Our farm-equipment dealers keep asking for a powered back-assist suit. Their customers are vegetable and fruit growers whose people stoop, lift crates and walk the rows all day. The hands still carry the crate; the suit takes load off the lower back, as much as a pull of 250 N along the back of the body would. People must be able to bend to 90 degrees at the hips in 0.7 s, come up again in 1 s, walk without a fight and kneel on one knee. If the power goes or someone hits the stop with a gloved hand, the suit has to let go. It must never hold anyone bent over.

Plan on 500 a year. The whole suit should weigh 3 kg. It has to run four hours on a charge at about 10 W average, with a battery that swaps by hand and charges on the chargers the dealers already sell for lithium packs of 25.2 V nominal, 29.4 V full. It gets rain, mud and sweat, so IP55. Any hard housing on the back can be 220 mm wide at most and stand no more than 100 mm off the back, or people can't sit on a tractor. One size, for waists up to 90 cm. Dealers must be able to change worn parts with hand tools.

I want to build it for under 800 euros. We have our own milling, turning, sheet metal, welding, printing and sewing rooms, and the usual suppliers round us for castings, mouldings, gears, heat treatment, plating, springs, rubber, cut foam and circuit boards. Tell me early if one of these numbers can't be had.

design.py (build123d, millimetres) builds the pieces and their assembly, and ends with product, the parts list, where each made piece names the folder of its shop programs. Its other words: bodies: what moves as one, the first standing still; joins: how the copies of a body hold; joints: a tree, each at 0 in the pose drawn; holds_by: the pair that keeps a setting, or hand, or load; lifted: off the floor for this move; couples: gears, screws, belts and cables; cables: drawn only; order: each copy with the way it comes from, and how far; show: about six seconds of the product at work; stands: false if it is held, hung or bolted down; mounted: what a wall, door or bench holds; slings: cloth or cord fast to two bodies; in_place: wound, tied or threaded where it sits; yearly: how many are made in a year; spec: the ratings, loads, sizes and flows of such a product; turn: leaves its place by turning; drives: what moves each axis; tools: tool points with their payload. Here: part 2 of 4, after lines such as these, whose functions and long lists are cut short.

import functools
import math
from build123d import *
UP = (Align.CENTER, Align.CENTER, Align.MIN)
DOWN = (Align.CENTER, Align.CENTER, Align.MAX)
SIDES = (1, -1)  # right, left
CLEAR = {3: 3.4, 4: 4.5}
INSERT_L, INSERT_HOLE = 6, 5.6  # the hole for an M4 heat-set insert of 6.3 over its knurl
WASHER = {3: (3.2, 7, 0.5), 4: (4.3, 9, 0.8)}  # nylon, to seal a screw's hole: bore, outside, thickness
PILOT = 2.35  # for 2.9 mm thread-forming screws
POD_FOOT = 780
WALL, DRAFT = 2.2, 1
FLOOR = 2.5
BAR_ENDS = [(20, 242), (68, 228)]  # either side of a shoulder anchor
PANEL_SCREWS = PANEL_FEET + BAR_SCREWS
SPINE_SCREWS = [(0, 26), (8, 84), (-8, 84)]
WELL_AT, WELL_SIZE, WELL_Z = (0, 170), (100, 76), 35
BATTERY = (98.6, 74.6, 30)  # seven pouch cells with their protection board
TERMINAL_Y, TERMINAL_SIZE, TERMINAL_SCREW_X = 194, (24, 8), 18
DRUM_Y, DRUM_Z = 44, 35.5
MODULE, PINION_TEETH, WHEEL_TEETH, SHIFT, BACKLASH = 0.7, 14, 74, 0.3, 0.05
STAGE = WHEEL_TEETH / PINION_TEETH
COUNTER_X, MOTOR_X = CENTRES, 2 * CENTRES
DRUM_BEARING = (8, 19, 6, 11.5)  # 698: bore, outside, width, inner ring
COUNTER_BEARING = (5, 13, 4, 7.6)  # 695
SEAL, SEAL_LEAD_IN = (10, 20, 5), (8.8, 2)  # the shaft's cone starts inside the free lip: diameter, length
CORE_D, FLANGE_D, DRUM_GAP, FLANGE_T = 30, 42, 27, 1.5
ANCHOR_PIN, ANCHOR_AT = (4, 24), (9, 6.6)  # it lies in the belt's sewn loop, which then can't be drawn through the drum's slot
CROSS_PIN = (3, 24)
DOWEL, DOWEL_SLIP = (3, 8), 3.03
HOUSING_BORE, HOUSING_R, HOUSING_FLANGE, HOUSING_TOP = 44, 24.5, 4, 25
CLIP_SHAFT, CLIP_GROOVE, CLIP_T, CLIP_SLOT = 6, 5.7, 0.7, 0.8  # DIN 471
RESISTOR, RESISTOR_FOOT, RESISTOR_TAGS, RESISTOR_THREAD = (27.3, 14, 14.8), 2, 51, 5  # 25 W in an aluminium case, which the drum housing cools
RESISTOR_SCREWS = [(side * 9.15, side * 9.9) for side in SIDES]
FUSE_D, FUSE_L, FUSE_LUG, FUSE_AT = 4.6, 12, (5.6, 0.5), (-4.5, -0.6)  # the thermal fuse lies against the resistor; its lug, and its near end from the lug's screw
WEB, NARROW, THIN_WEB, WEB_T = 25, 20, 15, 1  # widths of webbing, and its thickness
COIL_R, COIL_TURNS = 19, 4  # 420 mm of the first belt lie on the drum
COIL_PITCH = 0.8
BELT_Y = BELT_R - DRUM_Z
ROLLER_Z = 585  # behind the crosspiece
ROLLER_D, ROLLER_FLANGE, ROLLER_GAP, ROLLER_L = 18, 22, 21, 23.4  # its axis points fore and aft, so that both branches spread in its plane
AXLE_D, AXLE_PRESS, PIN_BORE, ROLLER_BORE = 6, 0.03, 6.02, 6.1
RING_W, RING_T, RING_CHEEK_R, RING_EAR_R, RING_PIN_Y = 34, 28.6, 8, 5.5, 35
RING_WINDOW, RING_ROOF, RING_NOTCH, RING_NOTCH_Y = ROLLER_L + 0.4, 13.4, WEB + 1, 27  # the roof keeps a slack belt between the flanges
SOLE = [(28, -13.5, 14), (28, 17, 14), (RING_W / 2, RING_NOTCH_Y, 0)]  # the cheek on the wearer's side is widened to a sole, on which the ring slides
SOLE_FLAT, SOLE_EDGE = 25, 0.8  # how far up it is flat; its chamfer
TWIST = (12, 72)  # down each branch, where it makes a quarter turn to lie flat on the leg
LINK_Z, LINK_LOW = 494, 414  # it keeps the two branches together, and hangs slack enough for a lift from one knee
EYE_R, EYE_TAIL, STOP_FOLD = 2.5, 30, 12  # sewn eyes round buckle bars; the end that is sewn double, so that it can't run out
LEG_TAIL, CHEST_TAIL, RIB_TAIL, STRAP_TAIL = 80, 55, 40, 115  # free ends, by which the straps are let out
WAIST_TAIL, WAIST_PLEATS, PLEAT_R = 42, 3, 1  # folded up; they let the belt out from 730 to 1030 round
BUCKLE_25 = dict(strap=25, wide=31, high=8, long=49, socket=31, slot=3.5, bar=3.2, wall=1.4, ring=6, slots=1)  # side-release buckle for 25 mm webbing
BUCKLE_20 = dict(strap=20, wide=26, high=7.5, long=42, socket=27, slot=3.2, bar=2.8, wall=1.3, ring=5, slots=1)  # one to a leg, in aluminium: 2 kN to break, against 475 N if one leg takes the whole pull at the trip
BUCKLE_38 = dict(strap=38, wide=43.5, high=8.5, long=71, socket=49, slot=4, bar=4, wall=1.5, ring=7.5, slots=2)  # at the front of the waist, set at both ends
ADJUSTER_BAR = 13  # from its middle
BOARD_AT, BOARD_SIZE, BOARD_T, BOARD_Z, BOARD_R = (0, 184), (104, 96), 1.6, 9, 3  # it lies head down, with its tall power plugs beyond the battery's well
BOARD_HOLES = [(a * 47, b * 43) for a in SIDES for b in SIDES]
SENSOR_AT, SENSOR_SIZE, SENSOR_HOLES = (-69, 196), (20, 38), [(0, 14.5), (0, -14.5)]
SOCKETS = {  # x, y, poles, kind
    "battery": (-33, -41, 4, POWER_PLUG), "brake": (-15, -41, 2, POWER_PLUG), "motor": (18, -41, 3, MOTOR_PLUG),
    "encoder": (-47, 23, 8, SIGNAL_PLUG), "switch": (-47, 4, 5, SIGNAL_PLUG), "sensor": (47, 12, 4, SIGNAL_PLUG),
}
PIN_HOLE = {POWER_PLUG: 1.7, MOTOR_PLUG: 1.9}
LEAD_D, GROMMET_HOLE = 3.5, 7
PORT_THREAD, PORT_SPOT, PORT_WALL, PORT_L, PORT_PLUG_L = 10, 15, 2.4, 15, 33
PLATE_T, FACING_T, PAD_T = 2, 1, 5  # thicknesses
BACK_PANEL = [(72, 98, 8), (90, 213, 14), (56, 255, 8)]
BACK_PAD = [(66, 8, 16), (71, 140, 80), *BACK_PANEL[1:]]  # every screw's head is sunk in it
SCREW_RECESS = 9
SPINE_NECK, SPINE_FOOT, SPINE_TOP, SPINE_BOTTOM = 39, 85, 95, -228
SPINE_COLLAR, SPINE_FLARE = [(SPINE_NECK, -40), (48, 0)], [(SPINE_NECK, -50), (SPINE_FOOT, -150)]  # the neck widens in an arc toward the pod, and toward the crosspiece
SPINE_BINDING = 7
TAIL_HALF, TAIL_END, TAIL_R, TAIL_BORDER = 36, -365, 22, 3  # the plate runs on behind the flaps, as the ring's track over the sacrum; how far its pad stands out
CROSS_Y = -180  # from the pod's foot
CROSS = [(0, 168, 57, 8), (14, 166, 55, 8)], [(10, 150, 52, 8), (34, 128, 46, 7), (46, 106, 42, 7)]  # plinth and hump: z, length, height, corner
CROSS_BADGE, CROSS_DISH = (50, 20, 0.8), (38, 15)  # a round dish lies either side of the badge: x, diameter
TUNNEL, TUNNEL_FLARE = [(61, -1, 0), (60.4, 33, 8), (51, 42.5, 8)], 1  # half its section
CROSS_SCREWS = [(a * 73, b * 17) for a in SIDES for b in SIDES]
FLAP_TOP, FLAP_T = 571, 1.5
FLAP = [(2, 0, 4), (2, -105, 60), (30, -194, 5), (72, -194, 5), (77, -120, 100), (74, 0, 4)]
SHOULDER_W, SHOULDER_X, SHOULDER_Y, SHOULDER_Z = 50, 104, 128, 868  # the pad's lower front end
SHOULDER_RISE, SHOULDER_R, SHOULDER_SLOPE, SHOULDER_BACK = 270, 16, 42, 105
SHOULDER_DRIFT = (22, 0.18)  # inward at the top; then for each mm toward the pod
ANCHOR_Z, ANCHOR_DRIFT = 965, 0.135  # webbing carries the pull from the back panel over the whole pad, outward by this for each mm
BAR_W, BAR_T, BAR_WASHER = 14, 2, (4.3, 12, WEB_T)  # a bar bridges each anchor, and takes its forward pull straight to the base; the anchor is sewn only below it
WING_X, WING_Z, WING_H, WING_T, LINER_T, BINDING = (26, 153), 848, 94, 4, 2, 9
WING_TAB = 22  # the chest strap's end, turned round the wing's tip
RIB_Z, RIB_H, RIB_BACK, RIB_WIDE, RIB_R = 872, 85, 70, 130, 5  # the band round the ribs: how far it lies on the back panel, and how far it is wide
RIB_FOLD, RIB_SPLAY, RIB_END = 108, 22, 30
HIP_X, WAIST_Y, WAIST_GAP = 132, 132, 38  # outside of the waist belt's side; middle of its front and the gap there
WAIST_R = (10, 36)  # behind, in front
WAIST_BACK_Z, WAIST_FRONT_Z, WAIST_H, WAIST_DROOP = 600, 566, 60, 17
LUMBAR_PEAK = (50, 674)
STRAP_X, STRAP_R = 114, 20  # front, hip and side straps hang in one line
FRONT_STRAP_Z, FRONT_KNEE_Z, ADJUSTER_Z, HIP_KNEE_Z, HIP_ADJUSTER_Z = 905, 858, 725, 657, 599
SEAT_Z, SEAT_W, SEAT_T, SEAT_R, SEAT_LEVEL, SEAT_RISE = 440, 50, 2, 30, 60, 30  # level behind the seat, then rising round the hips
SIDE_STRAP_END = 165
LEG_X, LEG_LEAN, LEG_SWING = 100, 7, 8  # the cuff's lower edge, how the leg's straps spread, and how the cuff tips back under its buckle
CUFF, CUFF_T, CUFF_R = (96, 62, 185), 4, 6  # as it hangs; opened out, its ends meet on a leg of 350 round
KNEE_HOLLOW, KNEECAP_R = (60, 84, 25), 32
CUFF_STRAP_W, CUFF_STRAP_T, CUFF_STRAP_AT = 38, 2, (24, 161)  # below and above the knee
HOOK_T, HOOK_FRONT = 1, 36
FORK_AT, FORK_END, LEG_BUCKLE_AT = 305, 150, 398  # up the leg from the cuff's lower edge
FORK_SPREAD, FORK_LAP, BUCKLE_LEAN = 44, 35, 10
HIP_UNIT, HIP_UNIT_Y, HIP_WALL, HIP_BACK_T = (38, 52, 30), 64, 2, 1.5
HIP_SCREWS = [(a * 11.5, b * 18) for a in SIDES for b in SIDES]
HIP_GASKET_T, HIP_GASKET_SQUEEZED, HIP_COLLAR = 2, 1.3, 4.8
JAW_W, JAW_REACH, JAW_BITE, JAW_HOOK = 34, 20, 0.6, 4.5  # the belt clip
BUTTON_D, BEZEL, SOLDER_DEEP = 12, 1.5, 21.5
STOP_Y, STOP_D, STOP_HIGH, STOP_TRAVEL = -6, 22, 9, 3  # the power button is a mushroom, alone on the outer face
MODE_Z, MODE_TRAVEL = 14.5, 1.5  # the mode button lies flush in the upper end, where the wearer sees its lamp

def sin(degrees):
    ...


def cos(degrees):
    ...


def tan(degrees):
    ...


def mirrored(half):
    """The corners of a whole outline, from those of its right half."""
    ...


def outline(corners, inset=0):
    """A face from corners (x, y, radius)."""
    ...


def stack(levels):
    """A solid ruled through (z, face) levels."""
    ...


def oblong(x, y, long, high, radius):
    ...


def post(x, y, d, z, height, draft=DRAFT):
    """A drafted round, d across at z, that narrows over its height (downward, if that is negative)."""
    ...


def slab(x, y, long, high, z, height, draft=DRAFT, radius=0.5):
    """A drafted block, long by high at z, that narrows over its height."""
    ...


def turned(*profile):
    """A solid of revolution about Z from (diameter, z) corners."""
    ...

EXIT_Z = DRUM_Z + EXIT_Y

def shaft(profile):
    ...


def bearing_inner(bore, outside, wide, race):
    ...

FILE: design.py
def bearing_outer(bore, outside, wide, race):
    return turned((race + 0.1, 0.3), (outside - 3, 0.3), (outside - 3, 0), (outside, 0), (outside, wide), (outside - 3, wide), (outside - 3, wide - 0.3), (race + 0.1, wide - 0.3))


def make_drum_bearing_inner():
    return bearing_inner(*DRUM_BEARING)


def make_drum_bearing_outer():
    return bearing_outer(*DRUM_BEARING)


def make_counter_bearing_inner():
    return bearing_inner(*COUNTER_BEARING)


def make_counter_bearing_outer():
    return bearing_outer(*COUNTER_BEARING)


def make_shaft_seal():
    """Its lip faces the wet side, at +Z."""
    bore, outside, wide = SEAL
    return turned((bore + 2, 0), (outside - 0.6, 0), (outside, 0.5), (outside, wide), (outside - 2.4, wide), (outside - 2.4, 1.4), (bore + 3.2, 1.4), (bore + 3.2, wide - 0.4), (bore + 2, wide - 0.4), (bore - 0.02, wide - 1.4), (bore + 2, 1.4))


def make_circlip():
    inner = CLIP_GROOVE / 2
    with BuildPart() as clip:
        with BuildSketch():
            with Locations((0, 0.26)):
                Circle(inner + 1.04)
            with Locations((-1.95, -0.6 * inner), (1.95, -0.6 * inner)):
                Rectangle(2.4, inner + 2.7, align=(Align.CENTER, Align.MAX))
            Circle(inner + 2.7, mode=Mode.INTERSECT)
            Circle(inner, mode=Mode.SUBTRACT)
            Rectangle(1.5, 10, align=(Align.CENTER, Align.MAX), mode=Mode.SUBTRACT)
            with Locations((-1.95, -3.9), (1.95, -3.9)):
                Circle(0.6, mode=Mode.SUBTRACT)
        extrude(amount=CLIP_T)
    return clip.part


def pin(d, long):
    return shaft([(0.8 * d, 0), (d, 0.1 * d), (d, long - 0.1 * d), (0.8 * d, long)])


def make_dowel():
    return pin(*DOWEL)


def spring_pin(d, long):
    """ISO 8752, as it sits in its hole."""
    with BuildPart() as piece:
        add(pin(d, long))
        Cylinder(0.3 * d, long, align=UP, mode=Mode.SUBTRACT)
        with Locations((0, -d / 2)):
            Box(0.12 * d, d, long, align=UP, mode=Mode.SUBTRACT)
    return piece.part


def make_anchor_pin():
    return pin(*ANCHOR_PIN)


def make_cross_pin():
    return spring_pin(*CROSS_PIN)


def make_brake_resistor():
    long, wide, high = RESISTOR
    with BuildPart() as resistor:
        Box(long, wide, high, align=UP)
        with Locations((0, 0, high)), GridLocations(0, 3, 1, 4):
            Box(long, 1.2, 2, align=DOWN, mode=Mode.SUBTRACT)
        with BuildSketch():
            with Locations(*RESISTOR_SCREWS):
                Rectangle(9, 8.2)
                Circle(1.6, mode=Mode.SUBTRACT)
        extrude(amount=RESISTOR_FOOT)
        with Locations((0, 0, high / 2)):
            Cylinder(1, RESISTOR_TAGS, rotation=(0, 90, 0))
    return resistor.part


def make_thermal_fuse():
    """Its ring lug lies on z = 0, and both its leads leave the far end."""
    (x, y), (ring, thick) = FUSE_AT, FUSE_LUG
    with BuildPart() as fuse:
        with BuildSketch():
            Circle(ring / 2)
            with Locations((0, y)):
                Rectangle(FUSE_L / 2 - x, FUSE_D - 1, align=(Align.MAX, Align.CENTER))
            Circle(1.6, mode=Mode.SUBTRACT)
        extrude(amount=thick)
        with Locations((x - FUSE_L / 2, y, FUSE_D / 2 + 0.1)):
            Cylinder(FUSE_D / 2, FUSE_L, rotation=(0, 90, 0))
    return fuse.part


# ================================================================ Belts and equaliser

LAP_Y = RING_PIN_Y + 14  # where the first belt's loop closes


def spiral(radius):
    """Half turns, clockwise from +X."""
    with BuildLine() as line:
        for k in range(2 * COIL_TURNS):
            CenterArc((k % 2 * COIL_PITCH / 2, 0), radius + k * COIL_PITCH / 2, -180 * k, -180)
    return line.line


def make_belt_coil():
    """The first belt's turns on the drum, and its sewn loop, which passes through the core to the anchor pin."""
    inner, outer = CORE_D / 2, CORE_D / 2 + COIL_PITCH - 0.04
    with BuildSketch() as turns:
        with BuildLine():
            add([spiral(inner), spiral(outer)])
            for grown in (0, COIL_TURNS * COIL_PITCH):
                Line((inner + grown, 0), (outer + grown, 0))
        make_face()
    with BuildPart() as coil:
        with BuildSketch():
            with Locations(ANCHOR_AT):
                Circle(ANCHOR_PIN[0] / 2 + WEB_T)
                Rectangle(2 * WEB_T, CORE_D, align=(Align.CENTER, Align.MAX))
                Circle(ANCHOR_PIN[0] / 2, mode=Mode.SUBTRACT)
            Circle(outer - 0.1, mode=Mode.INTERSECT)
            add(turns.sketch, rotation=-math.degrees(math.acos((ANCHOR_AT[0] + 2 * WEB_T) / inner)))
        extrude(amount=WEB / 2, both=True)
    return coil.part


def make_belt_run():
    """The first belt from the drum down to its sewn loop round the ring's pin; the roller's axis is its origin."""
    inner, outer = AXLE_D / 2, AXLE_D / 2 + WEB_T
    with BuildPart() as run:
        with BuildSketch(Plane.YZ):
            Polygon(*mirrored([(outer, RING_PIN_Y), (outer, RING_PIN_Y + 1), (WEB_T, LAP_Y), (WEB_T, LAP_Y + EYE_TAIL)]), align=None)
            with Locations((0, RING_PIN_Y)):
                Circle(outer)
                Circle(inner, mode=Mode.SUBTRACT)
            Polygon((inner, RING_PIN_Y), (inner, RING_PIN_Y + 0.8), (0, LAP_Y - 0.2), (-inner, RING_PIN_Y + 0.8), (-inner, RING_PIN_Y), align=None, mode=Mode.SUBTRACT)
            with Locations((0, LAP_Y)):
                Rectangle(WEB_T, POD_FOOT + DRUM_Y - ROLLER_Z - LAP_Y, align=(Align.CENTER, Align.MIN))
        extrude(amount=WEB / 2, both=True)
    return run.part


def ring_outline(notched=True):
    """X across, Y up: two ears for the first belt's pin, narrowing to the cheeks round the axle."""
    top, notch = RING_PIN_Y + RING_EAR_R, RING_NOTCH / 2
    return outline(mirrored([(RING_CHEEK_R - 1, -RING_CHEEK_R, 6), (RING_W / 2, RING_NOTCH_Y, 20), (RING_W / 2, top + 1, 1), *[(notch, top + 1, 1), (notch, RING_NOTCH_Y, 3.2)] * notched]))


def sole_outline():
    return outline(mirrored(SOLE))


def ring_profile():
    """Seen from the side, a bell: its sloping shoulders lead it up the spine plate's tail and into the crosspiece, and its cheeks guard the roller."""
    half, low, window = RING_T / 2, -RING_CHEEK_R + 0.5, RING_WINDOW / 2
    peak = RING_PIN_Y + RING_EAR_R
    cheek = lambda end, flat: [(window, RING_ROOF, 3.1), (window, end, 0.5), (half, end, 1.8), (half, flat, 15), (RING_EAR_R - 1.6, peak, 4.5)]
    return Plane.XY.rotated((0, -90, 0)) * outline([*cheek(low, RING_ROOF + 2.6), *[(-z, *rest) for z, *rest in reversed(cheek(SOLE[0][1] + 0.5, SOLE_FLAT))]])


def make_ring():
    with BuildPart() as ring:
        extrude(Pos(0, 0, -RING_WINDOW / 2) * sole_outline(), amount=(RING_WINDOW - RING_T) / 2)
        chamfer(ring.faces().sort_by(Axis.Z)[0].edges(), SOLE_EDGE)
        extrude(ring_outline(), amount=RING_T, both=True)
        extrude(ring_profile(), amount=RING_W, both=True, mode=Mode.INTERSECT)
        Cylinder(AXLE_D / 2, RING_T + 2, mode=Mode.SUBTRACT)
        with Locations((0, RING_PIN_Y)):
            Cylinder(PIN_BORE / 2, RING_W + 2, rotation=(0, 90, 0), mode=Mode.SUBTRACT)
    return ring.part


def ring_pin_profile():
    half = RING_W / 2 + 0.05
    return [(AXLE_D - 0.62, -half - CLIP_SLOT - 1.2), (AXLE_D - 0.02, -half - CLIP_SLOT - 0.9), (AXLE_D - 0.02, -half - CLIP_SLOT), (CLIP_GROOVE, -half - CLIP_SLOT), (CLIP_GROOVE, -half), (AXLE_D - 0.02, -half), (AXLE_D - 0.02, half), (AXLE_D + 2.8, half), (AXLE_D + 2.8, half + 1.2), (AXLE_D + 2.2, half + 1.5)]


def make_ring_pin():
    return shaft(ring_pin_profile())


def axle_profile():
    """Pressed in flush with both cheeks."""
    d, half = AXLE_D + AXLE_PRESS, RING_T / 2
    return [(d - 0.6, -half), (d, 0.3 - half), (d, half - 0.3), (d - 0.6, half)]


def make_roller_axle():
    return shaft(axle_profile())


def make_roller():
    bore, gap, end = ROLLER_BORE, ROLLER_GAP / 2, ROLLER_L / 2
    return turned((bore + 0.6, -end), (ROLLER_FLANGE, -end), (ROLLER_FLANGE, -gap), (ROLLER_D, -gap), (ROLLER_D, gap), (ROLLER_FLANGE, gap), (ROLLER_FLANGE, end), (bore + 0.6, end), (bore, end - 0.3), (bore, 0.3 - end))


# ================================================================ Cut and sewn pieces
# A pattern is the flat outline, its thickness, and the chains of folds that lead away from the origin.
# A fold is (x, y, heading, angle, radius): where it starts, the way that it is crossed, and how far it turns toward +Z.


def allowance(angle, radius, thick):
    return math.radians(abs(angle)) * (radius + thick / 2)


def folded(flat, thick, *chains):
    """The pattern as it hangs, with its middle layer on z = 0 at the origin."""
    parts = []

    def keep(shape, line, x, way):
        with BuildSketch() as cut:
            add(shape)
            with Locations(line * Pos(x, 0)):
                Rectangle(3000, 3000, align=(Align.MIN if way > 0 else Align.MAX, Align.CENTER), mode=Mode.INTERSECT)
        return cut.sketch

    def layer(shape, place):
        return [place * Solid.extrude(Pos(0, 0, -thick / 2) * f, (0, 0, thick)) for f in shape.faces()]

    middle = flat
    for chain in chains:
        rest, place = None, Location()
        for x, y, heading, angle, radius in chain:
            line, long = Location((x, y, 0), (0, 0, heading)), allowance(angle, radius, thick)
            if rest is None:
                rest, middle = keep(middle, line, 0, 1), keep(middle, line, 0, -1)
            else:
                parts += layer(keep(rest, line, 0, -1), place)
            centre = math.copysign(radius + thick / 2, angle)
            swing = lambda f: place * line * Pos(0, 0, centre) * Rot(0, -angle * f, 0) * Pos(0, 0, -centre)
            steps, zone = max(6, round(abs(angle) / 12)), line.inverse() * rest
            spans = [(zone & Edge.make_line((s, -1500, 0), (s, 1500, 0))).edges()[0].bounding_box() for s in (long * min(max(k / steps, 1e-7), 1) for k in range(steps + 1))]
            ends = [(b.min.Y, b.max.Y) for b in spans]
            cuts = [Wire.make_polygon([(0, a, -thick / 2), (0, b, -thick / 2), (0, b, thick / 2), (0, a, thick / 2)]) for a, b in ends]
            if all(math.dist(e, ends[0]) < 1e-4 for e in ends):
                parts.append(place * line * Solid.revolve(Face(cuts[0]), abs(angle), Axis((0, 0, centre), (0, -math.copysign(1, angle), 0))))
            else:
                parts.append(Solid.make_loft([swing(k / steps) * cut for k, cut in enumerate(cuts)]))
            rest, place = keep(rest, line, long, 1), swing(1) * Pos(-long, 0, 0) * line.inverse()
        parts += layer(rest, place)
    with BuildPart() as piece:
        add(layer(middle, Location())[0].fuse(*parts, tol=1e-3) if parts else layer(middle, Location()))
    return piece.part


def eye(x, y, heading, tail=EYE_TAIL, radius=EYE_R):
    """The folds of an eye that starts at x, y, and the length of webbing that it takes."""
    close, ease, thick = 20, 3, WEB_T
    ramp = ((radius + thick / 2) * (1 + cos(close)) - (ease + thick / 2) * (1 - cos(close)) - thick - 0.1) / sin(close)
    far = allowance(180 + close, radius, thick) + ramp
    folds = [(x, y, heading, 180 + close, radius), (x + far * cos(heading), y + far * sin(heading), heading, -close, ease)]
    return folds, far + allowance(close, ease, thick) + tail


def corners(thick, runs, radii):
    """Square folds along +X between straight runs that are measured corner to corner, and the length of it all."""
    folds, x = [], 0
    for run, radius in zip(runs, radii):
        x += run - radius - thick / 2
        folds.append((x, 0, 0, 90, radius))
        x += allowance(90, radius, thick) - radius - thick / 2
    return folds, x + runs[-1]


def other_way(folds):
    return [(-x, y, 180 - heading, angle, radius) for x, y, heading, angle, radius in folds]


def other_face(folds):
    return [(x, y, heading, -angle, radius) for x, y, heading, angle, radius in folds]


def stopped_eye(x, tail):
    """The folds of a strap along +X that is threaded through a buckle, with its free end sewn double, and where that ends."""
    folds, more = eye(x, 0, 0, tail)
    return [*folds, (x + more, 0, 0, -180, PLEAT_R)], x + more + allowance(180, PLEAT_R, WEB_T) + STOP_FOLD


def strip(start, end, wide):
    """Straight webbing between two points."""
    with BuildSketch() as flat:
        with Locations(((start[0] + end[0]) / 2, (start[1] + end[1]) / 2)):
            Rectangle(math.dist(start, end), wide, rotation=math.degrees(math.atan2(end[1] - start[1], end[0] - start[0])))
    return flat.sketch


def with_holes(face, places, d):
    with BuildSketch() as flat:
        add(face)
        with Locations(*places):
            Circle(d / 2, mode=Mode.SUBTRACT)
    return flat.sketch


def lay(origin, heading, face):
    return Plane(origin, x_dir=heading, z_dir=face).location


VEE_R = PLEAT_R + WEB_T / 2  # of the middle layer


def vee_pattern(spread, drop):
    """A strap folded over on itself at a slant; X runs toward the fold. Its ends lie in one plane, spread either side."""
    turn = 180 + 2 * math.degrees(math.atan(VEE_R / drop))
    arc = allowance(turn, PLEAT_R, WEB_T)
    return strip((-drop, -spread), (arc + drop, spread), THIN_WEB), WEB_T, [(0, 0, 0, turn, PLEAT_R)]


def vee_place(drop):
    """From the middle of the fold, in the plane of the ends."""
    return Rot(0, math.degrees(math.atan(VEE_R / drop)), 0) * Pos(0, 0, -VEE_R)


def back_panel_pattern():
    return with_holes(outline(mirrored(BACK_PANEL)), PANEL_SCREWS, CLEAR[4]), PLATE_T


def make_back_panel():
    return folded(*back_panel_pattern())


def back_pad_pattern():
    return with_holes(outline(mirrored(BACK_PAD)), PANEL_SCREWS + SPINE_SCREWS, SCREW_RECESS), PAD_T


def make_back_pad():
    return folded(*back_pad_pattern())


def anchor_bar_pattern():
    span = math.dist(*BAR_ENDS)
    with BuildSketch() as flat:
        SlotCenterToCenter(span, BAR_W)
        with GridLocations(span, 0, 2, 1):
            Circle(CLEAR[4] / 2, mode=Mode.SUBTRACT)
    return flat.sketch, BAR_T


def make_anchor_bar():
    return folded(*anchor_bar_pattern())


def spine_outline(bottom):
    """From the pod's foot down."""
    with BuildSketch() as flat:
        with BuildLine():
            Line((0, 0), SPINE_COLLAR[-1])
            TangentArc(*SPINE_COLLAR, tangent=(0, 1))
            Line(SPINE_COLLAR[0], SPINE_FLARE[0])
            TangentArc(*SPINE_FLARE, tangent=(0, -1))
            Polyline(SPINE_FLARE[-1], (SPINE_FOOT, bottom), (0, bottom))
            mirror(about=Plane.YZ)
        make_face()
        fillet([v for v in flat.vertices() if abs(v.X) > SPINE_FOOT - 1], 6)
        with Locations(*[(x, CROSS_Y + y) for x, y in CROSS_SCREWS]):
            Circle(CLEAR[3] / 2, mode=Mode.SUBTRACT)
    return flat.sketch


def spine_plate_pattern():
    with BuildSketch() as flat:
        add(spine_outline(SPINE_BOTTOM))
        add(outline(mirrored([(*SPINE_COLLAR[-1], 0), (SPINE_NECK, SPINE_TOP, 4)])))
        add(outline(mirrored([(TAIL_HALF + TAIL_R, SPINE_BOTTOM + 1, 0), (TAIL_HALF + TAIL_R, SPINE_BOTTOM, 0), (TAIL_HALF, SPINE_BOTTOM, TAIL_R / 2), (TAIL_HALF, TAIL_END, TAIL_R)])))
    return with_holes(flat.sketch, SPINE_SCREWS, CLEAR[4]), PLATE_T


def make_spine_plate():
    return folded(*spine_plate_pattern())


def sacrum_pad_pattern():
    """It goes on from the waist belt's lower edge, between the plate's tail and the wearer."""
    half, top = TAIL_HALF + TAIL_BORDER, WAIST_BACK_Z - WAIST_H / 2 - POD_FOOT
    return outline(mirrored([(half, top, 3), (half, TAIL_END - TAIL_BORDER, TAIL_R + TAIL_BORDER)])), PAD_T


def make_sacrum_pad():
    return folded(*sacrum_pad_pattern())


def spine_facing_pattern():
    return spine_outline(FLAP_TOP - POD_FOOT), FACING_T


def make_spine_facing():
    return folded(*spine_facing_pattern())


def spine_binding_pattern():
    edge, top, bottom = Sketch([Face(spine_outline(SPINE_BOTTOM).face().outer_wire())]), -SPINE_BINDING - 1, CROSS_Y + CROSS[0][0][2] / 2 + 5
    with BuildSketch() as flat:
        add(edge)
        offset(amount=-SPINE_BINDING, mode=Mode.SUBTRACT)
        with Locations((0, top)):
            Rectangle(SPINE_FOOT, top - bottom, align=(Align.MIN, Align.MAX), mode=Mode.INTERSECT)
    return flat.sketch, FACING_T


def make_spine_binding():
    return folded(*spine_binding_pattern())


def crosspiece_body(wall=0):
    with BuildPart() as body:
        for levels in CROSS:
            heights = [levels[0][0] - wall, *[z for z, *_ in levels[1:-1]], levels[-1][0] - wall]
            add(stack([(z, oblong(0, 0, long - 2.2 * wall, high - 2 * wall, radius - wall)) for z, (_, long, high, radius) in zip(heights, levels)]))
        fillet(body.faces().sort_by(Axis.Z)[-1].edges(), 4 - wall)
    return body.part


def crosspiece_outside():
    with BuildPart() as outside:
        add(crosspiece_body())
        floor = CROSS[1][-1][0] - CROSS_BADGE[2]
        add([slab(0, 0, *CROSS_BADGE[:2], floor, 2, -3, 5), *[post(side * CROSS_DISH[0], 0, CROSS_DISH[1], floor, 2, -30) for side in SIDES]], mode=Mode.SUBTRACT)
    return outside.part


def crosspiece_room():
    """A pocket in each foot."""
    with BuildPart() as room:
        add(crosspiece_body(FLOOR))
        add(slab(0, 0, 2 * (TUNNEL[0][0] + FLOOR), 80, -FLOOR - 1, 60, -DRAFT / 2), mode=Mode.SUBTRACT)
        for x, y in CROSS_SCREWS:
            add(post(x, y, 6, 0, 13, -DRAFT), mode=Mode.SUBTRACT)
            add(post(x, y, PILOT + 0.05, -1, 12, 0.5))
    return room.part


def crosspiece_tunnel():
    """The way through for belts, ring and roller: smooth, and flared toward both mouths."""
    mouth = CROSS[1][-1][2] / 2
    with BuildPart() as tunnel:
        for y in (-1.5 * mouth, 0, 1.5 * mouth):
            flare = TUNNEL_FLARE * (y / mouth) ** 2
            with BuildSketch(Plane.XZ.offset(y)):
                add(outline(mirrored([(x + flare / 3, z + flare * (z > 0), radius) for x, z, radius in TUNNEL])))
        loft()
    return tunnel.part


def make_crosspiece():
    with BuildPart() as cross:
        add(crosspiece_outside())
        add([crosspiece_room(), crosspiece_tunnel()], mode=Mode.SUBTRACT)
    return cross.part


def hip_flap_pattern():
    return outline(FLAP), FLAP_T


def make_hip_flap():
    return folded(*hip_flap_pattern())


SHOULDER_FOLD = (SHOULDER_RISE, 0, 0, 180 - SHOULDER_SLOPE, SHOULDER_R)
SHOULDER_ARC = allowance(180 - SHOULDER_SLOPE, SHOULDER_R, PAD_T)
SHOULDER_END = SHOULDER_DRIFT[0] + (SHOULDER_ARC / 2 + SHOULDER_BACK) * SHOULDER_DRIFT[1]


def shoulder_pad_pattern(side):
    """X up the chest, Z toward the back."""
    line = [(0, 0, 12), (SHOULDER_RISE + SHOULDER_ARC / 2, SHOULDER_DRIFT[0], 200), (SHOULDER_RISE + SHOULDER_ARC + SHOULDER_BACK, SHOULDER_END, 12)]
    edge = lambda way: [(x, side * y + way * SHOULDER_W / 2, radius) for x, y, radius in line[::-way]]
    return outline(edge(-1) + edge(1)), PAD_T, [SHOULDER_FOLD]


def make_right_shoulder_pad():
    return folded(*shoulder_pad_pattern(1))


def make_left_shoulder_pad():
    return folded(*shoulder_pad_pattern(-1))

def shoulder_anchor_pattern(side):
    """X up the back panel, Z toward the wearer; it runs over the shoulder pad and down its front."""
    out = SHOULDER_R + PAD_T + WEB_T / 2
    top = (SHOULDER_Y - SHOULDER_R - PAD_T / 2 - out * cos(SHOULDER_SLOPE), SHOULDER_Z + SHOULDER_RISE + out * sin(SHOULDER_SLOPE))
    slope = (top[0] - PLATE_T - WEB_T / 2) / sin(SHOULDER_SLOPE)
    radius = 10
    short = (radius + WEB_T / 2) * tan(SHOULDER_SLOPE / 2)
    start = top[1] - slope * cos(SHOULDER_SLOPE) - ANCHOR_Z - short
    crest = start + allowance(SHOULDER_SLOPE, radius, WEB_T) - short + slope
    end = crest + allowance(180 - SHOULDER_SLOPE, SHOULDER_R + PAD_T, WEB_T) + SHOULDER_RISE
    across = lambda x: (x, side * (STRAP_X - (end - x) * ANCHOR_DRIFT))
    return strip(across(0), across(end), WEB), WEB_T, [(start, 0, 0, SHOULDER_SLOPE, radius), (crest, 0, 0, 180 - SHOULDER_SLOPE, SHOULDER_R + PAD_T)]


def make_right_shoulder_anchor():
    return folded(*shoulder_anchor_pattern(1))


def make_left_shoulder_anchor():
    return folded(*shoulder_anchor_pattern(-1))


FRONT_STRAP_Y, HIP_STRAP_Y = SHOULDER_Y + PAD_T / 2 + 1.5 * WEB_T, PLATE_T - WEB_T / 2
WING_Y = FRONT_STRAP_Y + WEB_T / 2 + LINER_T
STRAP_LEAN = math.degrees(math.atan2(FRONT_STRAP_Y - HIP_STRAP_Y, FRONT_KNEE_Z - HIP_KNEE_Z))


def to_adjuster(upright, drop):
    """For a strap that runs upright, and then leans over a drop to the adjuster: where its fold and its eye start."""
    knee = (STRAP_R + WEB_T / 2) * tan(STRAP_LEAN / 2)
    return upright - knee, upright - 2 * knee + allowance(STRAP_LEAN, STRAP_R, WEB_T) + drop / cos(STRAP_LEAN) - ADJUSTER_BAR


def front_strap_pattern():
    """X down from its lap on the shoulder anchor, Z toward the back."""
    start, reach = to_adjuster(FRONT_STRAP_Z - FRONT_KNEE_Z, FRONT_KNEE_Z - ADJUSTER_Z)
    folds, end = stopped_eye(reach, STRAP_TAIL)
    return strip((0, 0), (end, 0), NARROW), WEB_T, [(start, 0, 0, STRAP_LEAN, STRAP_R), *folds]


def make_front_strap():
    return folded(*front_strap_pattern())


def hip_strap_pattern():
    """X down over the waist belt to the eye at the origin, Z toward the back."""
    start, reach = to_adjuster(HIP_KNEE_Z - HIP_ADJUSTER_Z - ADJUSTER_BAR, ADJUSTER_Z - HIP_KNEE_Z)
    (lower, more), (upper, _) = eye(0, 0, 0), eye(-reach, 0, 180)
    return strip((-reach - more, 0), (more, 0), NARROW), WEB_T, lower, [(-start, 0, 180, -STRAP_LEAN, STRAP_R), *upper]


def make_hip_strap():
    return folded(*hip_strap_pattern())


def bar_at(buckle, half):
    """How far the strap bar of a buckle's "plug" or "socket" lies from the joint between them."""
    return (buckle["long"] - buckle["socket"] if half == "plug" else buckle["socket"]) - buckle["bar"] / 2


def half_span(buckle):
    return (bar_at(buckle, "plug") + bar_at(buckle, "socket")) / 2


def wing_outline(inset=0):
    inner, outer = WING_X
    half = [(inner, WING_H / 2, 12), (outer - 45, WING_H / 2, 100), (outer, WING_H / 2 - 8, 14)]
    return outline([*half, *[(x, -y, radius) for x, y, radius in reversed(half)]], inset)


def chest_wing_pattern():
    return wing_outline(), WING_T


def make_chest_wing():
    return folded(*chest_wing_pattern())


def wing_liner_pattern():
    return wing_outline(BINDING), LINER_T


def make_wing_liner():
    return folded(*wing_liner_pattern())


def chest_strap_pattern():
    """X toward the eye at the origin, Z forward; its other end is turned round the wing's tip."""
    (folds, end), tip, radius = stopped_eye(0, CHEST_TAIL), WING_X[1] - 1 - half_span(BUCKLE_25), (WING_T + LINER_T) / 2
    return strip((-tip - allowance(180, radius, WEB_T) - WING_TAB, 0), (end, 0), WEB), WEB_T, folds, [(-tip, 0, 180, -180, radius)]


def make_chest_strap():
    return folded(*chest_strap_pattern())


RIB_WAY, RIB_FORWARD = Vector(cos(RIB_SPLAY), sin(RIB_SPLAY)), Vector(cos(RIB_FOLD), sin(RIB_FOLD))
RIB_TIP = Vector(WING_X[1], WING_Y + WING_T / 2) + Vector(sin(RIB_SPLAY), -cos(RIB_SPLAY)) * (WING_T + WEB_T) / 2  # where the rib strap turns round the wing
RIB_BENDS = Vector(RIB_BACK, PLATE_T + WEB_T / 2) + Vector(2 * sin(RIB_FOLD) - sin(RIB_SPLAY), 1 - 2 * cos(RIB_FOLD) + cos(RIB_SPLAY)) * (RIB_R + WEB_T / 2)
RIB_RUN = (RIB_TIP - RIB_BENDS).cross(RIB_WAY).Z / RIB_FORWARD.cross(RIB_WAY).Z
RIB_BAR = RIB_BENDS + RIB_FORWARD * RIB_RUN + RIB_WAY * RIB_END  # where the band's eye starts


def rib_band_pattern():
    """X round the ribs from the spine, Y down, Z toward the wearer. It holds the pod to the trunk."""
    knee = RIB_BACK + allowance(RIB_FOLD, RIB_R, WEB_T) + RIB_RUN
    bar = knee + allowance(RIB_FOLD - RIB_SPLAY, RIB_R, WEB_T) + RIB_END
    end, more = eye(bar, 0, 0, RIB_END / 2)
    folds = [(RIB_BACK, 0, 0, RIB_FOLD, RIB_R), (knee, 0, 0, RIB_SPLAY - RIB_FOLD, RIB_R), *other_face(end)]
    edge = [(RIB_WIDE, RIB_H / 2, 15), (knee - 4, NARROW / 2, 6), (bar + more, NARROW / 2, 2)]
    screws = [(x, RIB_Z - POD_FOOT - y) for x, y in PANEL_SCREWS + SPINE_SCREWS if abs(RIB_Z - POD_FOOT - y) < RIB_H / 2]
    return with_holes(outline(mirrored([*edge, *[(x, -y, radius) for x, y, radius in reversed(edge)]])), screws, SCREW_RECESS), WEB_T, folds, other_way(folds)


def make_rib_band():
    return folded(*rib_band_pattern())


def rib_strap_pattern():
    """X toward the eye at the origin, Z toward the back; its other end is sewn on the wing's front."""
    (folds, end), tip, turn = stopped_eye(0, RIB_TAIL), (RIB_TIP - RIB_BAR).length - 2 * ADJUSTER_BAR, 180 - RIB_SPLAY
    return strip((-tip - allowance(turn, WING_T / 2, WEB_T) - FORK_LAP, 0), (end, 0), NARROW), WEB_T, folds, [(-tip, 0, 180, -turn, WING_T / 2)]


def make_rib_strap():
    return folded(*rib_strap_pattern())


def waist_belt_pattern():
    """X round the waist from the spine, Z toward the wearer; its sides droop toward the front."""
    mid, back = HIP_X - PAD_T / 2, PLATE_T + PAD_T / 2
    folds, long = corners(PAD_T, (mid, WAIST_Y - back, mid - WAIST_GAP), WAIST_R)
    side, drop, half = folds[0][0] + allowance(90, WAIST_R[0], PAD_T), WAIST_BACK_Z - WAIST_FRONT_Z, WAIST_H / 2
    level = side + drop / tan(WAIST_DROOP)
    lower = [(side + 2, half, 0), (level, half + drop, 60), (long, half + drop, 14)]
    upper = [(long, drop - half, 14), (level, drop - half, 60), (side + 2, -half, 0), (folds[0][0] + 4, -half, 40), (LUMBAR_PEAK[0], WAIST_BACK_Z - LUMBAR_PEAK[1], 20)]
    flat = with_holes(outline(mirrored(lower + upper)), [(x, WAIST_BACK_Z - POD_FOOT - CROSS_Y - y) for x, y in CROSS_SCREWS], 7)
    return flat, PAD_T, folds, other_way(folds)


def make_waist_belt():
    return folded(*waist_belt_pattern())


WAIST_EYE_R = 2.9


def waist_strap_pattern():
    folds, more = eye(0, 0, 0, WAIST_TAIL, WAIST_EYE_R)
    pleat = allowance(180, PLEAT_R, WEB_T) + WAIST_TAIL - 2
    pleats = [(more + k * pleat, 0, 0, 180 if k % 2 else -180, PLEAT_R) for k in range(WAIST_PLEATS)]
    return strip((-62, 0), (more + WAIST_PLEATS * pleat, 0), BUCKLE_38["strap"]), WEB_T, folds + pleats


def make_waist_strap():
    return folded(*waist_strap_pattern())


def seat_strap_pattern():
    """X round the seat from the spine, Y down, Z toward the wearer. It ends inside the waist belt's front corners, holds the belt down, and keeps the sacrum pad on the seat."""
    radius = WAIST_R[1] - SEAT_T
    folds, long = corners(SEAT_T, (HIP_X - PAD_T - SEAT_T / 2, WAIST_Y - PAD_T / 2 - SEAT_T - PLATE_T - PAD_T, radius + 10), (SEAT_R, radius))
    rise, half, mitre = (long - SEAT_LEVEL) * tan(SEAT_RISE), SEAT_W / 2 / cos(SEAT_RISE), SEAT_W / 2 * tan(SEAT_RISE / 2)
    flat = outline(mirrored([(SEAT_LEVEL + mitre, SEAT_W / 2, 70), (long, half - rise, 3), (long, -half - rise, 3), (SEAT_LEVEL - mitre, -SEAT_W / 2, 40)]))
    return flat, SEAT_T, folds, other_way(folds)


def make_seat_strap():
    return folded(*seat_strap_pattern())


EYE_OFFSET = EYE_R + WEB_T / 2  # from a strap's middle layer to the bar that its eye goes round
FORK_DEEP = VEE_R + WEB_T - 0.1  # from the leg strap's middle layer to that of the fork's ends
CUFF_DEEP = FORK_DEEP + WEB_T / 2 + CUFF_STRAP_T
FORK_BAR = LEG_BUCKLE_AT - bar_at(BUCKLE_20, "socket")
CUFF_LIFT = CUFF[0] / 2 * sin(LEG_LEAN) + (CUFF[1] + CUFF_T) * sin(LEG_SWING) - FORK_BAR * (1 - cos(LEG_SWING))


def leg_bar(side, lean):
    """At the leg buckle's lower bar: X up at this lean, Z toward the back."""
    return lay((side * (LEG_X - FORK_BAR * sin(LEG_LEAN)), BELT_Y - EYE_OFFSET, CUFF_LIFT + FORK_BAR * cos(LEG_LEAN)), (-side * sin(lean), 0, cos(lean)), (0, -1, 0))


def side_strap_pattern():
    """X up to the eye at the origin, Z toward the back."""
    folds, end = stopped_eye(0, STRAP_TAIL)
    return strip((-(HIP_ADJUSTER_Z - ADJUSTER_BAR - SIDE_STRAP_END) / cos(LEG_SWING), 0), (end, 0), NARROW), WEB_T, folds


def make_side_strap():
    return folded(*side_strap_pattern())


SECOND_R = (ROLLER_D + WEB_T) / 2
LEG_BAR = (leg_bar(1, BUCKLE_LEAN) * Pos(2 * half_span(BUCKLE_20), 0)).position  # the upper bar of the right buckle
SECOND_RUN = math.sqrt(LEG_BAR.X**2 + (ROLLER_Z - LEG_BAR.Z) ** 2 - SECOND_R**2)
SECOND_SPREAD = math.degrees(math.atan2(LEG_BAR.X, ROLLER_Z - LEG_BAR.Z) - math.atan2(SECOND_R, SECOND_RUN))
LINK_SPREAD = LEG_BAR.X - (LINK_Z - LEG_BAR.Z) * tan(SECOND_SPREAD)


def make_second_belt():
    """X across, Y up, Z along the roller's axis."""
    start, end = TWIST
    folds, long = stopped_eye(SECOND_RUN, LEG_TAIL)
    with BuildPart() as branch:  # X down from the roller
        for k in range(7):
            with BuildSketch(Plane.YZ.offset(start + (end - start) * k / 6)):
                Rectangle(WEB_T, NARROW, rotation=15 * k)
        loft()
        Box(start, WEB_T, NARROW, align=(Align.MIN, Align.CENTER, Align.CENTER))
        add(folded(strip((end, 0), (long, 0), NARROW), WEB_T, folds))
    right = Rot(0, 0, SECOND_SPREAD - 90) * Pos(0, SECOND_R) * branch.part
    with BuildPart() as belt:
        with BuildSketch(Plane.XZ.rotated((0, 0, SECOND_SPREAD))):
            with Locations((SECOND_R, 0)):
                Rectangle(WEB_T, NARROW)
        revolve(axis=Axis.Z, revolution_arc=180 - 2 * SECOND_SPREAD)
        add([right, right.mirror(Plane.YZ)])
    return belt.part


def link_pattern():
    return vee_pattern(LINK_SPREAD, LINK_Z - LINK_LOW)


def make_link():
    return folded(*link_pattern())


def leg_strap_pattern():
    """X up the leg to the eye at the origin, Z toward the back."""
    folds, more = eye(0, 0, 0)
    return strip((FORK_AT - FORK_LAP - FORK_BAR, 0), (more, 0), NARROW), WEB_T, folds


def make_leg_strap():
    return folded(*leg_strap_pattern())


def fork_strap_pattern():
    return vee_pattern(FORK_SPREAD, FORK_AT - FORK_END)


def make_fork_strap():
    return folded(*fork_strap_pattern())


def cuff_pattern():
    """X round the knee from its back, Z toward the leg. It is open over the hollow of the knee, and its ends are cut away for the kneecap."""
    wide, deep, high = CUFF
    half, front = (wide - CUFF_T) / 2, wide - CUFF_R - 2 * CUFF_T
    under, short = corners(CUFF_T, (half, deep - 2 * CUFF_T - 0.1, front), (CUFF_R, CUFF_R))
    over, long = corners(CUFF_T, (half, deep - CUFF_T, front), (CUFF_R, CUFF_R))
    with BuildSketch() as flat:
        add(oblong((short - long) / 2, 0, short + long, high, 10))
        RectangleRounded(*KNEE_HOLLOW, mode=Mode.SUBTRACT)
        with Locations((short, 0), (-long, 0)):
            Circle(KNEECAP_R, mode=Mode.SUBTRACT)
    return flat.sketch, CUFF_T, under, other_way(over)


def make_knee_cuff():
    return folded(*cuff_pattern())


STRAP_HALF, STRAP_DEEP, STRAP_CORNER = (CUFF[0] + CUFF_STRAP_T) / 2, CUFF[1] + CUFF_STRAP_T, CUFF_R + CUFF_T
STRAP_END = STRAP_DEEP - STRAP_CORNER - 2 * CUFF_STRAP_T
HOOK_OUT = (CUFF_STRAP_T + HOOK_T) / 2  # from the inner end's middle layer to that of the hook tab


def cuff_strap_pattern():
    """Its outer face is loop, on which the hook tab closes. The ends overlap by 55 on a leg of 420 round, and by more on the folded cuff."""
    lap = 2 * HOOK_OUT
    under, short = corners(CUFF_STRAP_T, (STRAP_HALF, STRAP_DEEP, 2 * STRAP_HALF, STRAP_END), [STRAP_CORNER] * 3)
    over, long = corners(CUFF_STRAP_T, (STRAP_HALF + lap, STRAP_DEEP + lap, 2 * (STRAP_HALF + lap), STRAP_END + lap), (STRAP_CORNER, STRAP_CORNER + lap, STRAP_CORNER + lap))
    return strip((-long, 0), (short, 0), CUFF_STRAP_W), CUFF_STRAP_T, under, other_way(over)


def make_cuff_strap():
    return folded(*cuff_strap_pattern())


def make_hook_tab():
    folds, long = corners(HOOK_T, (HOOK_FRONT, STRAP_END), [STRAP_CORNER + CUFF_STRAP_T])
    return folded(strip((0, 0), (long, 0), CUFF_STRAP_W), HOOK_T, folds)


# ================================================================ Buckles


def buckle_socket(strap, wide, high, long, socket, slot, bar, wall, ring, slots):
    deep = socket - 0.6 * bar - slots * (bar + slot)
    with BuildPart() as half:
        with BuildSketch():
            with Locations((-socket / 2, 0)):
                RectangleRounded(socket, wide, 0.1 * wide)
            with Locations(*[(-ring - 0.45 * (deep - ring), side * wide * 0.62) for side in SIDES]):  # bays where fingers reach the prongs
                Ellipse(0.42 * (deep - ring), 0.27 * wide, mode=Mode.SUBTRACT)
        extrude(amount=high / 2, both=True)
        with BuildSketch(Plane.XZ):
            Polygon((0, -high / 2), (0, high / 2), (-deep * 0.7, high / 2), (-socket, 0.22 * high), (-socket, -0.22 * high), (-deep * 0.7, -high / 2), align=None)
        extrude(amount=wide, both=True, mode=Mode.INTERSECT)
        with Locations((-deep / 2, 0)):
            Box(deep, 0.84 * wide, high - 2 * wall, mode=Mode.SUBTRACT)
        with Locations((-ring - 0.43 * (deep - ring), 0)):
            Box(0.86 * (deep - ring), wide + 1, high - 2 * wall, mode=Mode.SUBTRACT)
        with Locations(*[(bar + slot / 2 - socket + k * (bar + slot), 0) for k in range(slots)]):
            Box(slot, strap + 1, high, mode=Mode.SUBTRACT)
    return half.part


def buckle_plug(strap, wide, high, long, socket, slot, bar, wall, ring, slots):
    tip, base = socket - 0.6 * bar - slots * (bar + slot) - 1, long - socket
    arm, thick = 0.42 * wide - 0.2, 0.09 * wide
    with BuildPart() as half:
        with BuildSketch():
            for side in SIDES:  # prongs, each with a shoulder behind the socket's mouth
                add(outline([(x, side * y, 0) for x, y in ((1, arm - thick), (1, arm), (-ring - 0.2, arm), (-ring - 0.2, wide / 2), (-(ring + tip) / 2, 0.47 * wide), (-tip, 0.24 * wide), (-tip, 0.17 * wide), (-(ring + tip) / 2, arm - thick))]))
            with Locations((1 - tip * 0.42, 0)):
                Rectangle(tip * 0.84, 0.12 * wide)
        extrude(amount=high / 2 - wall - 0.2, both=True)
        with BuildSketch(Plane.XZ):
            Polygon((0.1, -high / 2), (0.2 * base, -high / 2), (base, -0.2 * high), (base, 0.2 * high), (0.2 * base, high / 2), (0.1, high / 2), align=None)
        extrude(amount=wide / 2, both=True)
        with Locations(*[(base - bar - slot / 2 - k * (bar + slot), 0) for k in (0, 1)]):
            Box(slot, strap + 1, high, mode=Mode.SUBTRACT)
    return half.part


def make_buckle_socket():
    return buckle_socket(**BUCKLE_25)


def make_buckle_plug():
    return buckle_plug(**BUCKLE_25)


def make_leg_buckle_socket():
    return buckle_socket(**BUCKLE_20)


def make_leg_buckle_plug():
    return buckle_plug(**BUCKLE_20)


def make_waist_buckle_socket():
    return buckle_socket(**BUCKLE_38)


def make_waist_buckle_plug():
    return buckle_plug(**BUCKLE_38)


def make_adjuster():
    with BuildPart() as adjuster:
        with BuildSketch():
            RectangleRounded(2 * ADJUSTER_BAR + 3.2, NARROW + 7, 3)
            with Locations(*[(side * ADJUSTER_BAR / 2, 0) for side in SIDES]):
                Rectangle(ADJUSTER_BAR - 3.2, NARROW + 1, mode=Mode.SUBTRACT)
        extrude(amount=2.1, both=True)
    return adjuster.part


# ================================================================ Electrics


def make_battery():
    with BuildPart() as pack:
        with BuildSketch():
            RectangleRounded(*BATTERY[:2], 5)
        extrude(amount=BATTERY[2])
        chamfer(pack.faces().filter_by(Plane.XY).edges(), 1)
        with Locations((0, TERMINAL_Y - WELL_AT[1])):  # the recess for the terminal block, and the slots of its contacts
            Box(2 * TERMINAL_SCREW_X + 11, TERMINAL_SIZE[1] + 7, 5.5, align=UP, mode=Mode.SUBTRACT)
            with GridLocations(6, 0, 4, 1):
                Box(0.8, 6.4, 13, align=UP, mode=Mode.SUBTRACT)
    return pack.part


def make_terminal_block():
    with BuildPart() as block:
        with BuildSketch():
            RectangleRounded(2 * TERMINAL_SCREW_X + 9, TERMINAL_SIZE[1] + 6, 2)
            with Locations(*[(side * TERMINAL_SCREW_X, 0) for side in SIDES]):
                Circle(CLEAR[3] / 2, mode=Mode.SUBTRACT)
        extrude(amount=2.5)
        Box(*TERMINAL_SIZE, 6, align=DOWN)
        with GridLocations(6, 0, 4, 1):
            Box(0.8, 6, 12, align=UP)
    return block.part


def bare_board(size, holes):
    with BuildPart() as board:
        with BuildSketch():
            RectangleRounded(*size, BOARD_R)
            with Locations(*holes):
                Circle(1.6, mode=Mode.SUBTRACT)
        extrude(amount=BOARD_T)
    return board.part


def make_controller_board():
    with BuildPart() as board:
        add(bare_board(BOARD_SIZE, BOARD_HOLES))
        for x, y, poles, kind in (SOCKETS["battery"], SOCKETS["brake"], SOCKETS["motor"]):
            with Locations((x, y)), GridLocations(kind[0], 0, poles, 1):
                Hole(PIN_HOLE[kind] / 2)
    return board.part


def make_sensor_board():
    return bare_board(SENSOR_SIZE, SENSOR_HOLES)


def socket(poles, kind):
    """A shrouded header with a keyway, its row of poles along X."""
    pitch, deep, high, _ = kind
    with BuildPart() as header:
        Box(poles * pitch + 1.9, deep, high, align=UP)
        with Locations((0, 0, 2)):
            Box(poles * pitch + 0.7, deep - 1.2, high, align=UP, mode=Mode.SUBTRACT)
            Box(pitch, deep / 2, high, align=(Align.CENTER, Align.MIN, Align.MIN), mode=Mode.SUBTRACT)
    return header.part


def plug(poles, kind):
    pitch, deep, _, top = kind
    with BuildPart() as housing:
        with Locations((0, 0, 2)):
            Box(poles * pitch + 0.6, deep - 1.3, top - 2, align=UP)
            Box(pitch - 0.1, deep / 2, top - 2, align=(Align.CENTER, Align.MIN, Align.MIN))
    return housing.part


def make_battery_socket():
    return socket(*SOCKETS["battery"][2:])


def make_battery_plug():
    return plug(*SOCKETS["battery"][2:])


def make_brake_socket():
    return socket(*SOCKETS["brake"][2:])


def make_brake_plug():
    return plug(*SOCKETS["brake"][2:])


def make_motor_socket():
    return socket(*SOCKETS["motor"][2:])


def make_motor_plug():
    return plug(*SOCKETS["motor"][2:])


def make_encoder_socket():
    return socket(*SOCKETS["encoder"][2:])


def make_encoder_plug():
    return plug(*SOCKETS["encoder"][2:])


def make_switch_socket():
    return socket(*SOCKETS["switch"][2:])


def make_switch_plug():
    return plug(*SOCKETS["switch"][2:])


def make_signal_socket():
    return socket(*SOCKETS["sensor"][2:])


def make_signal_plug():
    return plug(*SOCKETS["sensor"][2:])


def make_grommet():
    half, neck = WALL / 2, GROMMET_HOLE + 0.8  # the hole squeezes its neck onto the lead
    return turned((LEAD_D, -half - 1.5), (GROMMET_HOLE + 2.5, -half - 1.5), (GROMMET_HOLE + 3, -half), (neck, -half), (neck, half), (GROMMET_HOLE + 3, half), (GROMMET_HOLE + 2.5, half + 1.5), (LEAD_D + 2, half + 5), (LEAD_D, half + 5))


def make_port():
    """An M8 socket, with a sealing ring under its flange; its mouth is toward +Z."""
    return turned((0, -PORT_L), (7, -PORT_L), (7, 3 - PORT_L), (PORT_THREAD, 3 - PORT_L), (PORT_THREAD, 0), (13, 0), (13, 2.5), (12, 3), (8, 3), (8, -4), (0, -4))


def make_port_nut():
    return nut(PORT_THREAD, 12, 2.5, PORT_WALL + 0.15)


def make_lead_plug():
    """Moulded on the hip lead."""
    return shaft([(7.2, -4), (8, -3.6), (8, 3.2), (10, 3.2), (10, 12), (8.4, 12), (8.4, 13), (9.4, 13), (8.6, 24), (6.4, 25), (5, PORT_PLUG_L)])


HIP_LEAD_Z = 12
HIP_LEAN = math.degrees(math.atan2(1, HIP_UNIT[2] - HIP_BACK_T))  # of the case's walls
BUTTON_SEATS = [Pos(0, STOP_Y, HIP_UNIT[2]), Pos(0, HIP_UNIT[1] / 2 - (MODE_Z - HIP_BACK_T) * tan(HIP_LEAN), MODE_Z) * Rot(HIP_LEAN - 90, 0, 0)]


def hip_shell(wall=0):
    wide, high, deep = HIP_UNIT
    with BuildPart() as shell:
        add(stack([(HIP_BACK_T - wall, oblong(0, 0, wide - 2 * wall, high - 2 * wall, 10 - wall)), (deep - wall, oblong(0, 0, wide - 2 - 2 * wall, high - 2 - 2 * wall, 10 - wall))]))
        fillet(shell.faces().sort_by(Axis.Z)[-1].edges(), 8 - wall)
    return shell.part


def make_hip_case():
    (wide, high, _), ledge = HIP_UNIT, HIP_BACK_T + HIP_GASKET_SQUEEZED
    with BuildPart() as case:
        add(hip_shell())
        add(hip_shell(HIP_WALL), mode=Mode.SUBTRACT)
        with BuildPart():  # a ledge and four bosses press the gasket, until rim and collars meet the clip
            with BuildSketch(Plane.XY.offset(ledge)):
                Rectangle(wide, high)
                RectangleRounded(wide - 4 * HIP_WALL, high - 4 * HIP_WALL, 6, mode=Mode.SUBTRACT)
            extrude(amount=HIP_WALL)
            for x, y in HIP_SCREWS:
                add([post(x * 1.03, y * 1.02, 10, ledge, 9, 0), post(x, y, HIP_COLLAR, HIP_BACK_T, HIP_WALL, 0)])
            add(hip_shell(HIP_WALL / 2), mode=Mode.INTERSECT)
        for x, y in HIP_SCREWS:
            add(post(x, y, PILOT, HIP_BACK_T, 8.5, 0), mode=Mode.SUBTRACT)
        with Locations(*BUTTON_SEATS):
            Cylinder(BUTTON_D / 2 + 0.1, 4 * HIP_WALL, mode=Mode.SUBTRACT)
        with Locations((-wide / 2, 0, HIP_LEAD_Z)):
            Cylinder(GROMMET_HOLE / 2, 10, rotation=(0, 90, 0), mode=Mode.SUBTRACT)
    return case.part


def hip_gasket_pattern():
    wide, high, _ = HIP_UNIT
    return with_holes(oblong(0, 0, wide - 2 * HIP_WALL - 0.4, high - 2 * HIP_WALL - 0.4, 7.8), HIP_SCREWS, HIP_COLLAR + 0.2), HIP_GASKET_T


def make_hip_gasket():
    return folded(*hip_gasket_pattern())


def make_lead_tie():
    """Drawn tight on the lead behind the grommet, it takes the pull off the solder joints."""
    with BuildPart() as tie:
        with BuildSketch():
            Circle(LEAD_D / 2 + 1)
            with Locations((LEAD_D / 2 + 2, 0)):
                Rectangle(4, 4.5)
            Circle(LEAD_D / 2, mode=Mode.SUBTRACT)
        extrude(amount=2.5)
    return tie.part


def make_hip_clip():
    """The hip unit's back. Its tongue pinches the waist belt against a ramp, and hooks under the belt's lower edge."""
    edge, thick, bite, loose = WAIST_H / 2 * cos(WAIST_DROOP), HIP_BACK_T, JAW_BITE - PAD_T, -PAD_T - 0.1
    top, barb = edge + 1, -edge - 0.5
    pinch, mouth, nose = top - JAW_REACH, top - JAW_REACH - 5, barb - 2 * JAW_HOOK
    with BuildPart() as clip:
        with BuildSketch(Plane.YZ):
            ramp = [(mouth, thick, 0), (mouth, 0, 0), (pinch, -JAW_BITE, 6), (top, 0, 0.5)]
            hook = [(barb, loose, 0), (barb, loose + JAW_HOOK, 0.4), (barb - thick, loose + JAW_HOOK, 0.6), (nose, loose - thick / 2, 0.3), (nose, loose - thick, 0.3)]
            add(outline([*ramp, (top, loose, 0.5), (pinch, bite, 6), *hook, (barb, loose - thick, 0), (pinch, bite - thick, 4), (top + thick, loose - thick, 2.1), (top + thick, thick, 2.1)]))
        extrude(amount=JAW_W / 2, both=True)
        with Locations(*HIP_SCREWS):
            Cylinder(3.2, 2 * PAD_T, align=DOWN, mode=Mode.SUBTRACT)  # for the screws' heads and the driver
        with BuildSketch():
            RectangleRounded(*HIP_UNIT[:2], 10)
        extrude(amount=thick)
        with Locations(*HIP_SCREWS):
            Cylinder(1.6, thick, align=UP, mode=Mode.SUBTRACT)
    return clip.part


def button_body(lugs, travel):
    """A sealing ring lies under its flange."""
    floor = -1.1 - travel
    with BuildPart() as body:
        add(turned((0, -18), (BUTTON_D - 2, -18), (BUTTON_D - 2, -12), (BUTTON_D, -12), (BUTTON_D, 0), (14, 0), (14, 0.7), (12.4, BEZEL), (9.2, BEZEL), (9.2, floor), (0, floor)))
        with Locations((0, 0, -18)), PolarLocations(2.5, lugs):
            Box(0.5, 2.2, 5, align=DOWN)
    return body.part


def make_power_switch():
    return button_body(2, STOP_TRAVEL)


def make_mode_switch():
    return button_body(4, MODE_TRAVEL)


def make_power_button():
    """A palm strikes it off, and striking it again leaves it off."""
    under = BEZEL + STOP_TRAVEL + 0.1
    with BuildPart() as mushroom:
        add(shaft([(9, -1), (9, under), (STOP_D, under), (STOP_D, STOP_HIGH)]))
        fillet(mushroom.faces().sort_by(Axis.Z)[-1].edges(), 3.5)
    return mushroom.part


def make_mode_button():
    return shaft([(9, -1), (9, BEZEL + 0.05), (8.5, BEZEL + 0.3)])


def make_button_nut():
    return nut(BUTTON_D, 14, 3, HIP_WALL)


# ================================================================ Fasteners


def nut(d, across, thick, panel):
    """Behind a panel whose face is z = 0."""
    with BuildPart() as piece:
        with BuildSketch(Plane.XY.offset(-panel)):
            RegularPolygon(across / 2, 6, major_radius=False)
            Circle(d / 2 + 0.04, mode=Mode.SUBTRACT)
        extrude(amount=-thick)
    return piece.part


def screw(d, long, head, key, deep):
    with BuildPart() as piece:
        add(turned((0, -long), (0.76 * d, -long), (d, 0.12 * d - long), (d, 0), *head, (0, head[-1][1])))
        with BuildSketch(Plane.XY.offset(head[-1][1])):
            RegularPolygon(key / 2, 6, major_radius=False)
        extrude(amount=-deep, mode=Mode.SUBTRACT)
    return piece.part


def make_cap_screw_m3x6():
    return screw(3, 6, [(5.5, 0), (5.5, 2.7), (5, 3)], 2.5, 1.65)


def make_cap_screw_m3x8():
    return screw(3, 8, [(5.5, 0), (5.5, 2.7), (5, 3)], 2.5, 1.65)


def make_cap_screw_m3x10():
    return screw(3, 10, [(5.5, 0), (5.5, 2.7), (5, 3)], 2.5, 1.65)


def make_button_screw_m3x8():
    return screw(3, 8, [(5.7, 0), (5.7, 0.25), (5.2, 0.66), (2.4, 1.65)], 2, 1)


def button_screw_m4(long):
    return screw(4, long, [(7.6, 0), (7.6, 0.33), (6.9, 0.88), (3.1, 2.2)], 2.5, 1.3)


def make_button_screw_m4x8():
    return button_screw_m4(8)


def make_button_screw_m4x10():
    return button_screw_m4(10)


def tapping_screw(long):
    with BuildPart() as piece:
        add(turned((0, -long), (0.6, -long), (2.9, 2.3 - long), (2.9, 0), (5.5, 0), (5.5, 1.4), (3.6, 2.4), (0, 2.4)))
        with Locations((0, 0, 2.4)):
            for turn in (0, 90):
                Box(2.8, 0.6, 1.3, rotation=(0, 0, turn), align=DOWN, mode=Mode.SUBTRACT)
    return piece.part


def make_short_tapping_screw():
    return tapping_screw(8)


def make_tapping_screw():
    return tapping_screw(9.5)


def make_long_tapping_screw():
    return tapping_screw(13)


def washer(bore, outside, thick):
    return turned((bore, 0), (outside, 0), (outside, thick), (bore, thick))


def make_cover_washer():
    return washer(*WASHER[3])


def make_winch_washer():
    return washer(*WASHER[4])


def make_bar_washer():
    return washer(*BAR_WASHER)


def insert(m, hole):
    """As it sits, with its knurl melted into the hole's wall"""
    return turned((m, 0), (m, -INSERT_L), (hole, -INSERT_L), (hole, 0))


def make_insert_m3():
    return insert(3, 4)


def make_insert_m4():
    return insert(4, INSERT_HOLE)


# ================================================================ Places

POD = lay((0, 0, POD_FOOT), (1, 0, 0), (0, -1, 0))
WINCH = lay((0, -DRUM_Z, POD_FOOT + DRUM_Y), (0, 0, 1), (1, 0, 0))
FLIP = Rot(180, 0, 0)
DRUM_TURN = 150  # the anchor's pocket faces the hatch
DRUM = WINCH * Rot(0, 0, DRUM_TURN)
COUNTER_TURN = 180 / PINION_TEETH - DRUM_TURN % (360 / WHEEL_TEETH) * STAGE  # each pinion stands in mesh with its wheel
MOTOR_TURN = 180 / PINION_TEETH - COUNTER_TURN % (360 / WHEEL_TEETH) * STAGE
COUNTER = WINCH * Pos(COUNTER_X, 0) * Rot(0, 0, COUNTER_TURN)
MOTOR = WINCH * Pos(MOTOR_X, 0)
EXIT = POD * lay((0, DRUM_Y - HOUSING_R, EXIT_Z), (1, 0, 0), (0, 1, 0))
THERMAL_FUSE = WINCH * Pos(*RESISTOR_SCREWS[0], HOUSING_TOP + RESISTOR_FOOT)
BAR_MIDDLE, BAR_WAY = (Vector(*BAR_ENDS[0]) + Vector(*BAR_ENDS[1])) / 2, Vector(*BAR_ENDS[1]) - Vector(*BAR_ENDS[0])
ANCHOR_BARS = [POD * lay((side * BAR_MIDDLE.X, BAR_MIDDLE.Y, -PLATE_T - WEB_T - BAR_T / 2), (side * BAR_WAY.X, BAR_WAY.Y, 0), (0, 0, 1)) for side in SIDES]
